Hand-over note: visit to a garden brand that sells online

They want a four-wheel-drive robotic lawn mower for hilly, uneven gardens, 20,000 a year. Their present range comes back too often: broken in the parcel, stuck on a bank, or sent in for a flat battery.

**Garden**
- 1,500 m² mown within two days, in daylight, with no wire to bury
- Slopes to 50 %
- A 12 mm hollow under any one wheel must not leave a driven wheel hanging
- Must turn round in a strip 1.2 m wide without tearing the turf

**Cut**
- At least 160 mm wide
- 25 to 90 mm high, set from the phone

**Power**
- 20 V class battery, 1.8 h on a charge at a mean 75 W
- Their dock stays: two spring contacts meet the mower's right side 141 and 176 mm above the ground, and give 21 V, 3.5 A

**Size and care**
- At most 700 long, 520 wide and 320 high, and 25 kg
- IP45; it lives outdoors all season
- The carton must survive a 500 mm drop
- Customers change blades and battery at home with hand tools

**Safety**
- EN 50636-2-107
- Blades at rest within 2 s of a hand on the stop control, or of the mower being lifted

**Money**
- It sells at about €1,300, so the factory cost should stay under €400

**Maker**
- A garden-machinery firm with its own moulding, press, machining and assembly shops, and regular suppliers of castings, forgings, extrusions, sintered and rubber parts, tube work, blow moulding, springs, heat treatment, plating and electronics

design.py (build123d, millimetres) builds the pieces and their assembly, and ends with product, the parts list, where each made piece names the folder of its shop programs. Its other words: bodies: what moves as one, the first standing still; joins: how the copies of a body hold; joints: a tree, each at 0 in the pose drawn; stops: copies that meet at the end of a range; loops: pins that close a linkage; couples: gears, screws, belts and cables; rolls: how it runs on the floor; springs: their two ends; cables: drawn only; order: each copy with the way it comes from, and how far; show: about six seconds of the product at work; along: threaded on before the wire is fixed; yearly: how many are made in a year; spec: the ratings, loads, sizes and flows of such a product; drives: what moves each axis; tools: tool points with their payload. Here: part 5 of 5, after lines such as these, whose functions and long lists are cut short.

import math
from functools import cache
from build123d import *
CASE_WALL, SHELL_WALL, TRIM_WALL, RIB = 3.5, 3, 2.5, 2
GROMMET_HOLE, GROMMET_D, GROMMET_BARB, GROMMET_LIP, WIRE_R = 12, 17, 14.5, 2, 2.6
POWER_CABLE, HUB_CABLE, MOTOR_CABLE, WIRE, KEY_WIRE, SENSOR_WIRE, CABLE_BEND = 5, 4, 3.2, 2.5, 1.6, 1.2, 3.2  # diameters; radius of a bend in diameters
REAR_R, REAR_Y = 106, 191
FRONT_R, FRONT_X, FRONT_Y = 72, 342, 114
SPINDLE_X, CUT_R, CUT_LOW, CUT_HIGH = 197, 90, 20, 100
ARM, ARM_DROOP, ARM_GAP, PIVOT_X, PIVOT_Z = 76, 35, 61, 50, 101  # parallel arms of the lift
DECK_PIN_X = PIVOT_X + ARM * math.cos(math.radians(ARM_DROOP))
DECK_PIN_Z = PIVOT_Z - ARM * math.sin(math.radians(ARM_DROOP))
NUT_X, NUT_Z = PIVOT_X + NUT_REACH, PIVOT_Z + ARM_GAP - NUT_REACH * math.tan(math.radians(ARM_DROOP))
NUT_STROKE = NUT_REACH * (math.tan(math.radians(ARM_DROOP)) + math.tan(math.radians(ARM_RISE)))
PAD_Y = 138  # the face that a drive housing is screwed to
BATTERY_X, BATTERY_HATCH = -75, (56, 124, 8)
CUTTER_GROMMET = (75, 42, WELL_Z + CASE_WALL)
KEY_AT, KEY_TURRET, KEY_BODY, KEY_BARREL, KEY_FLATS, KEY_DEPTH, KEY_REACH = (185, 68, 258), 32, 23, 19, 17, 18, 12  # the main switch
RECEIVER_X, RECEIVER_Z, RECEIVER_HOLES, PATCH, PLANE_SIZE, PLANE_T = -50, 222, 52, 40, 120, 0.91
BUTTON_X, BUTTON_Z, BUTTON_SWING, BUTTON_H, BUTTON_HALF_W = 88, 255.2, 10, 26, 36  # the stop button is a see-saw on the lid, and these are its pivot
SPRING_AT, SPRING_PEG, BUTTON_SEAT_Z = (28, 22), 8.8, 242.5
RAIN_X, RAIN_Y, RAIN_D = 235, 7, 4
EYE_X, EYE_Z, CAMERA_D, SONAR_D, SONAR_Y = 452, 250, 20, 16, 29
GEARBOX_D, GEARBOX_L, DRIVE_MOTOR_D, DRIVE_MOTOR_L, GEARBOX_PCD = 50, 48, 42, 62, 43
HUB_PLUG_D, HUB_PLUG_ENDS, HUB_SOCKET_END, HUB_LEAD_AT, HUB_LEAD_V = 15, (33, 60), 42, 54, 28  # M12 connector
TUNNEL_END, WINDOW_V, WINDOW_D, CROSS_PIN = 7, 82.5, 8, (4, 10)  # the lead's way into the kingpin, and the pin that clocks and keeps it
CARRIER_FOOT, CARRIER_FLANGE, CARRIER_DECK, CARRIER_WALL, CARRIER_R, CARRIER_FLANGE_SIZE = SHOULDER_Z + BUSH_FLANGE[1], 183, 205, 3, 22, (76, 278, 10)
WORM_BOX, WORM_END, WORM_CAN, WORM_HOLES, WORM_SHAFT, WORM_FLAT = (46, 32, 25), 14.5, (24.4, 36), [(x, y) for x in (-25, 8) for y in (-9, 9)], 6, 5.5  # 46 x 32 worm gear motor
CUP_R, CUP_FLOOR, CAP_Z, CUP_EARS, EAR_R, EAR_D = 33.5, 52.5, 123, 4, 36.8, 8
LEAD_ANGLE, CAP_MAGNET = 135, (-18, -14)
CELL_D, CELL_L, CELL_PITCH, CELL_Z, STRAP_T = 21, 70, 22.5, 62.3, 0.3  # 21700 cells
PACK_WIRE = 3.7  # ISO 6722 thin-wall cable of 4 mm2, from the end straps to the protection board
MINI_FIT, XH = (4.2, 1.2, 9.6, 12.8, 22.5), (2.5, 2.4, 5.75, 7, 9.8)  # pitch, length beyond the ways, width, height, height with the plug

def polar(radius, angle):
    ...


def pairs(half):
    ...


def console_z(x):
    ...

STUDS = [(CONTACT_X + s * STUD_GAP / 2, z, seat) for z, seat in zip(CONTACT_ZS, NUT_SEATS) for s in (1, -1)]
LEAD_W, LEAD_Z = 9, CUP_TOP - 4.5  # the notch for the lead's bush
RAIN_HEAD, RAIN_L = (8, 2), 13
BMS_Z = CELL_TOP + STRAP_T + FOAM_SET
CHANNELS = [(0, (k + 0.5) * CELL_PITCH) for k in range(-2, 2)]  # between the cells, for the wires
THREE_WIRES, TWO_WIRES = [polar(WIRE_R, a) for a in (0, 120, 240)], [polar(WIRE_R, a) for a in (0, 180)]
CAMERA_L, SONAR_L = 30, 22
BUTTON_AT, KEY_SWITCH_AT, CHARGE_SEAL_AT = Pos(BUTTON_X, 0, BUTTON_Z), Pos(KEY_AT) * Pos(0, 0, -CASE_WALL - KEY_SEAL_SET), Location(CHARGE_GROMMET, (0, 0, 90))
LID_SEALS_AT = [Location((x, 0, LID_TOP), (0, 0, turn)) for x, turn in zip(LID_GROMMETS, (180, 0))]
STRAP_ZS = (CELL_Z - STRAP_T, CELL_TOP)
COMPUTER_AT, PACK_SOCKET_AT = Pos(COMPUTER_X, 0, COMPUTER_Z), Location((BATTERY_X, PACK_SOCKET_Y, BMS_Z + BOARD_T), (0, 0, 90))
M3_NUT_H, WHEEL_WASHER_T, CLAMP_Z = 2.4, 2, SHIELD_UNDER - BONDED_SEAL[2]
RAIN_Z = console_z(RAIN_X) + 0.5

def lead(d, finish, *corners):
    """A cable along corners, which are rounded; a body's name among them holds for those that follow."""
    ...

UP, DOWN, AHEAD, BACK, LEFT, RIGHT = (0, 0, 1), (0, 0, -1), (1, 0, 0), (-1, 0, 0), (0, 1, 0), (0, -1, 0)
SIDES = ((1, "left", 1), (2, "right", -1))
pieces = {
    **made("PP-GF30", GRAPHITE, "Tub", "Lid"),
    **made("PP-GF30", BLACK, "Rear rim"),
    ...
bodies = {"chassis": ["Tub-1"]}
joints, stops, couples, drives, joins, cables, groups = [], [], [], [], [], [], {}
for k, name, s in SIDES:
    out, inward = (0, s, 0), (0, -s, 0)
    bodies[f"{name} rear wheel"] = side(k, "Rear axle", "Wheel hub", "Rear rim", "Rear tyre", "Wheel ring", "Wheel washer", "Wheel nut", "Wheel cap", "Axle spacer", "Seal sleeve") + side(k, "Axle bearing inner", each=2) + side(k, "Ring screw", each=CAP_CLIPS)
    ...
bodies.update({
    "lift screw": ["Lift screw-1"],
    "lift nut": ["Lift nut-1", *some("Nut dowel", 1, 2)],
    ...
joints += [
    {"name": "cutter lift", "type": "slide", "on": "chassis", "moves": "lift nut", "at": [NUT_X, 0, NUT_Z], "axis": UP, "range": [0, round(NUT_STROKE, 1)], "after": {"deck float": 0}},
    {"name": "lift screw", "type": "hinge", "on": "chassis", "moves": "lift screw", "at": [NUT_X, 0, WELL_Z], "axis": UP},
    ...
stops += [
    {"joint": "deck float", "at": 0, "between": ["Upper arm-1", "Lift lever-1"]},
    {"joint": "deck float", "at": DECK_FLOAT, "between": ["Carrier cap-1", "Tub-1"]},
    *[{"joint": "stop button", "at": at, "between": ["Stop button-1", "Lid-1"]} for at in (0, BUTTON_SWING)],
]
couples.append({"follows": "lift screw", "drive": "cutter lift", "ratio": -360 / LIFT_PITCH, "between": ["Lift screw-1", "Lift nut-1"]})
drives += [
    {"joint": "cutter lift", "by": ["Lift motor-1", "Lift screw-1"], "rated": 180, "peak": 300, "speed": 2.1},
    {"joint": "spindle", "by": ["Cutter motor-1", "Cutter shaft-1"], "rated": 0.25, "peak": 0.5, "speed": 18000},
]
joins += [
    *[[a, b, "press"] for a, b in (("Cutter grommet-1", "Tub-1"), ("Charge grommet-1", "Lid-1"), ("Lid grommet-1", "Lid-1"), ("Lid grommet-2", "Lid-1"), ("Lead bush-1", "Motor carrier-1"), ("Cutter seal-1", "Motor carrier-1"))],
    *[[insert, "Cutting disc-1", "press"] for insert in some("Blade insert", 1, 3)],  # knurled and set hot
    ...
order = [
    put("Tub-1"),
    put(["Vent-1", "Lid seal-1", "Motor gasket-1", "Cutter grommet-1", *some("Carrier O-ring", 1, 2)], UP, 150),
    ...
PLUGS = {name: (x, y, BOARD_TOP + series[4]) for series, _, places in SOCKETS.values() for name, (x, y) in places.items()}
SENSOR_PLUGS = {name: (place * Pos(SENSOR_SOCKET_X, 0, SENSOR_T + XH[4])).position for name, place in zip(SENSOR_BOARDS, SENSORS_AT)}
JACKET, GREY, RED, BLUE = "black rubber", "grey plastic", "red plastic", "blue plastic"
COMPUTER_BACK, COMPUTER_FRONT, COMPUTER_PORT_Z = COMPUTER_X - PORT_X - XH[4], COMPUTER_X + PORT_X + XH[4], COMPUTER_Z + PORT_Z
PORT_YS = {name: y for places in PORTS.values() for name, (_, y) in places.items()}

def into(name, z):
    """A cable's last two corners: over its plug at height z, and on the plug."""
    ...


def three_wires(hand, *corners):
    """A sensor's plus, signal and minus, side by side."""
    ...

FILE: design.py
for k, name, s in SIDES:
    motor_back, axle = s * (PAD_Y - GEARBOX_L - DRIVE_MOTOR_L), s * FRONT_Y
    angle, drop, stop = (SENSOR_PLUGS[f"{name} {sensor}"] for sensor in ("angle", "drop", "stop"))
    tray, window = axle + s * HUB_LEAD_AT, FRONT_R + WINDOW_V - 1
    cables += [
        lead(POWER_CABLE, JACKET, (12, motor_back, REAR_R), (12, s * 9, REAR_R), (12, s * 9, 211), *into(f"{name} rear", 211)),
        lead(HUB_CABLE, JACKET, f"{name} fork", (FRONT_X, tray, FRONT_R + HUB_LEAD_V), (FRONT_X, tray, window), (FRONT_X, axle, window), (FRONT_X, axle, 218), "chassis", (FRONT_X, axle, 241), (FRONT_X - 2, s * 58, 227), (280, s * 72, 208), *into(f"{name} front", 208)),
        lead(MOTOR_CABLE, GREY, (FRONT_X, s * 9, CARRIER_DECK - 0.3), (FRONT_X, s * 9, 217), (300, s * 30, 217), (275, s * 98, 193), *into(f"{name} steering", 193)),
        *three_wires(s, angle, (angle.X, angle.Y, 190), (angle.X, s * 46, 190), (angle.X, s * 46, 215), (305, s * 46, 215), (280, s * 80, 200), *into(f"{name} angle", 191)),
        *three_wires(s, drop, (drop.X, drop.Y, 204), (275, s * 88, 200), (40, s * 88, 197), *into(f"{name} drop", 197)),
        # this and the other leads of the top half have slack to lift it 250
        *three_wires(s, stop, (stop.X, stop.Y, 218), (27, s * 12, 218), (27, s * 12, 88), (19, s * 12, 88), (19, s * 12, 196), *into(f"{name} stop", 196)),
        lead(KEY_WIRE, RED, *[Vector(corner) + (s, s, 0) for corner in ((*KEY_AT[:2], KEY_SWITCH_AT.position.Z - KEY_DEPTH), (*KEY_AT[:2], 224), (130, 104, 205), (-62, 104, 205), (-62, PLUGS["key"][1], 205), *into("key", 205))]),
    ]
    port, eye_back = (LID_SEALS_AT[1] * Pos(THREE_WIRES[k])).position, EYE_X - SONAR_L
    cables.append(lead(WIRE, JACKET, (eye_back, s * SONAR_Y, EYE_Z), (405, s * SONAR_Y, EYE_Z), (380, s * 14, 257), (port.X, port.Y, 257), (port.X, port.Y, 227.5), (285, PORT_YS[name], COMPUTER_PORT_Z), (COMPUTER_FRONT, PORT_YS[name], COMPUTER_PORT_Z)))
    port, pin_z = (LID_SEALS_AT[0] * Pos(THREE_WIRES[3 - k])).position, RAIN_Z - RAIN_L + 2
    cables.append(lead(WIRE, BLUE, (RAIN_X - RAIN_D / 2, s * RAIN_Y, pin_z), (port.X, port.Y, pin_z), (port.X, port.Y, COMPUTER_PORT_Z), (COMPUTER_BACK, s * 6, COMPUTER_PORT_Z)))
    (x, z, seat), port, (plug_x, plug_y, plug_z) = STUDS[2 * k - 1], (CHARGE_SEAL_AT * Pos(TWO_WIRES[k - 1])).position, PLUGS["charge"]
    barrel_y, rise_x, bay_y = seat + M3_NUT_H + 2, x + 22 + 3 * k, s * WIRE_R - 114
    over_lid = (x + 14, barrel_y, z), (rise_x, barrel_y, z), (rise_x, -180, z), (rise_x, -180, 214), (250, port.Y - 42, 235), (225, port.Y, 246.5), (port.X, port.Y, 246.5)
    cables.append(lead(WIRE, (RED, JACKET)[k - 1], *over_lid, (port.X, port.Y, 205), (218, bay_y, 205), (218, bay_y, 165), (50, bay_y, 165), (50, bay_y, 207), (plug_x - s * 2.7, plug_y, 207), (plug_x - s * 2.7, plug_y, plug_z)))
    # a pole of the battery's lead, with a loop that lets the pack down through the hatch to be unplugged
    row, (plug_x, plug_y, plug_z), foot = s * MINI_FIT[0] / 2, PLUGS["battery"], (PACK_SOCKET_AT * Pos(0, 0, MINI_FIT[4])).position
    for way in (-1, 0, 1):
        start, notch_x, top = foot + (way * MINI_FIT[0], row, 0), -93 + 3 * way, 206 + 3 * k
        loop = (start.X, start.Y, 167), (start.X - 8, s * 70, 167), (start.X - 8, s * 70, 149), (notch_x, row, 149), (notch_x, row, top)
        cables.append(lead(WIRE, (RED, JACKET)[k - 1], start, *loop, (plug_x + row, plug_y - way * MINI_FIT[0], top), (plug_x + row, plug_y - way * MINI_FIT[0], plug_z)))

camera_port, keypad_port = ((place * Pos(THREE_WIRES[0])).position for place in LID_SEALS_AT[::-1])
(cutter_x, cutter_y, _), home = CUTTER_GROMMET, SENSOR_PLUGS["lift home"]
notch = [(SPINDLE_X + polar(r, LEAD_ANGLE)[0], polar(r, LEAD_ANGLE)[1]) for r in (15, 23, CUP_R + 26)]
cables += [
    # the cutter's lead swings beside the arms, so that its length stays the same at every height
    lead(POWER_CABLE, JACKET, "deck", (*notch[0], LEAD_Z - 2), (*notch[1], LEAD_Z), (*notch[2], LEAD_Z), "chassis", (cutter_x, cutter_y, 165), (cutter_x, cutter_y, 232), (35, 36, 217.5), *into("cutter", 217.5)),
    lead(MOTOR_CABLE, GREY, (145, -WORM_CAN[0] / 2, 224), (145, -50, 224), (100, -60, 218), *into("lift", 218)),
    *three_wires(-1, home, (home.X, home.Y, 234), (150, -34, 232), (100, -42, 224), *into("lift home", 216)),
    lead(HUB_CABLE, GREY, (COMPUTER_BACK, PORT_YS["link"], COMPUTER_PORT_Z), (183, PORT_YS["link"], COMPUTER_PORT_Z), (165, 116, 217), (165, 116, 168), (58, 116, 168), (58, 116, 216), *into("computer", 216)),
    lead(WIRE, JACKET, (RECEIVER_X + 15, -10, 218.8), (-18, -10, 218.8), (10, -24, 218.8), (140, -24, 216), (160, -36, 220), (185, -33, COMPUTER_PORT_Z), (COMPUTER_BACK, PORT_YS["receiver"], COMPUTER_PORT_Z)),
    lead(WIRE, JACKET, (EYE_X - CAMERA_L, 0, EYE_Z), (405, 0, EYE_Z), (380, 0, 255), (camera_port.X, 0, 255), (camera_port.X, 0, 224), (COMPUTER_FRONT, 0, COMPUTER_PORT_Z)),
    lead(WIRE, GREY, (keypad_port.X, 0, console_z(keypad_port.X)), (keypad_port.X, 0, COMPUTER_PORT_Z), (COMPUTER_BACK, 0, COMPUTER_PORT_Z)),
    # in the pack: minus, plus, and a balancing wire from each bridge
    *[lead(PACK_WIRE, finish, (BATTERY_X, y, z + STRAP_T), (BATTERY_X, y, BMS_Z)) for finish, y, z in ((JACKET, CHANNELS[0][1], STRAP_ZS[0]), (RED, CHANNELS[3][1], STRAP_ZS[1]))],
    *[lead(1, BLUE, (BATTERY_X, y - 6.5, STRAP_ZS[1] + STRAP_T), (BATTERY_X, y - 6.5, BMS_Z)) for _, y in CHANNELS[::2]],
    *[lead(1, BLUE, (BATTERY_X, y - 7.5, CELL_Z + 0.5), (BATTERY_X, y - 2.6, CELL_Z + 0.5), (BATTERY_X, y - 2.6, BMS_Z)) for _, y in CHANNELS[1::2]],
]

product = {
    "name": "Four-wheel-drive robotic lawn mower",
    "yearly": 20000,
    "pieces": pieces,
    "bodies": bodies,
    "joins": joins,
    "joints": joints,
    "couples": couples,
    "drives": drives,
    "loops": [
        {"between": ["upper arm", "deck"], "at": [DECK_PIN_X, 0, DECK_PIN_Z + ARM_GAP], "axis": LEFT},
        {"between": ["lift lever", "lift nut"], "type": "slot", "at": [NUT_X, 0, NUT_Z], "axis": LEFT, "along": [polar(1, -ARM_DROOP)[0], 0, polar(1, -ARM_DROOP)[1]]},
    ],
    "stops": stops,
    "springs": [{"copy": f"Button spring-{k}", "from": ["chassis", [BUTTON_X + x, y, BUTTON_SEAT_Z]], "to": ["stop button", [BUTTON_X + x, y, BUTTON_Z + BUTTON_H - TRIM_WALL]]} for k, (x, y) in enumerate(pairs([SPRING_AT]), 1)],
    "rolls": {"along": AHEAD, "wheels": [[f"{name} {end} wheel", f"{end.title()} tyre-{k}"] for end in ("rear", "front") for k, name, _ in SIDES]},
    "tools": [{"on": "Cutting disc-1", "at": [SPINDLE_X, 0, CUT_LOW], "payload_kg": 0}],
    "cables": cables,
    "order": order,
    "show": [
        {"move": {"cutter lift": round(NUT_STROKE, 1), "deck float": 0}, "seconds": 1},
        {"move": {"cutter lift": 12, "deck float": 0, "spindle": 540}, "seconds": 1},
        {"move": {"roll": 450, "spindle": 2700}, "seconds": 2, "steady": True},
        {"move": {"left steering": 62, "right steering": 38, "spindle": 3600}, "seconds": 0.9},
        {"move": {"left steering": -38, "right steering": -62, "spindle": 4500}, "seconds": 1.1},
        {"move": {"left steering": 0, "right steering": 0, "cutter lift": 0, "deck float": 0, "stop button": BUTTON_SWING, "spindle": 4680}, "seconds": 0.8},
    ],
    "spec": {"size": [630, 468, 282], "grams": 22500, "volts": 20, "watts": 75, "ip": 45, "run_hours": 1.8},
}
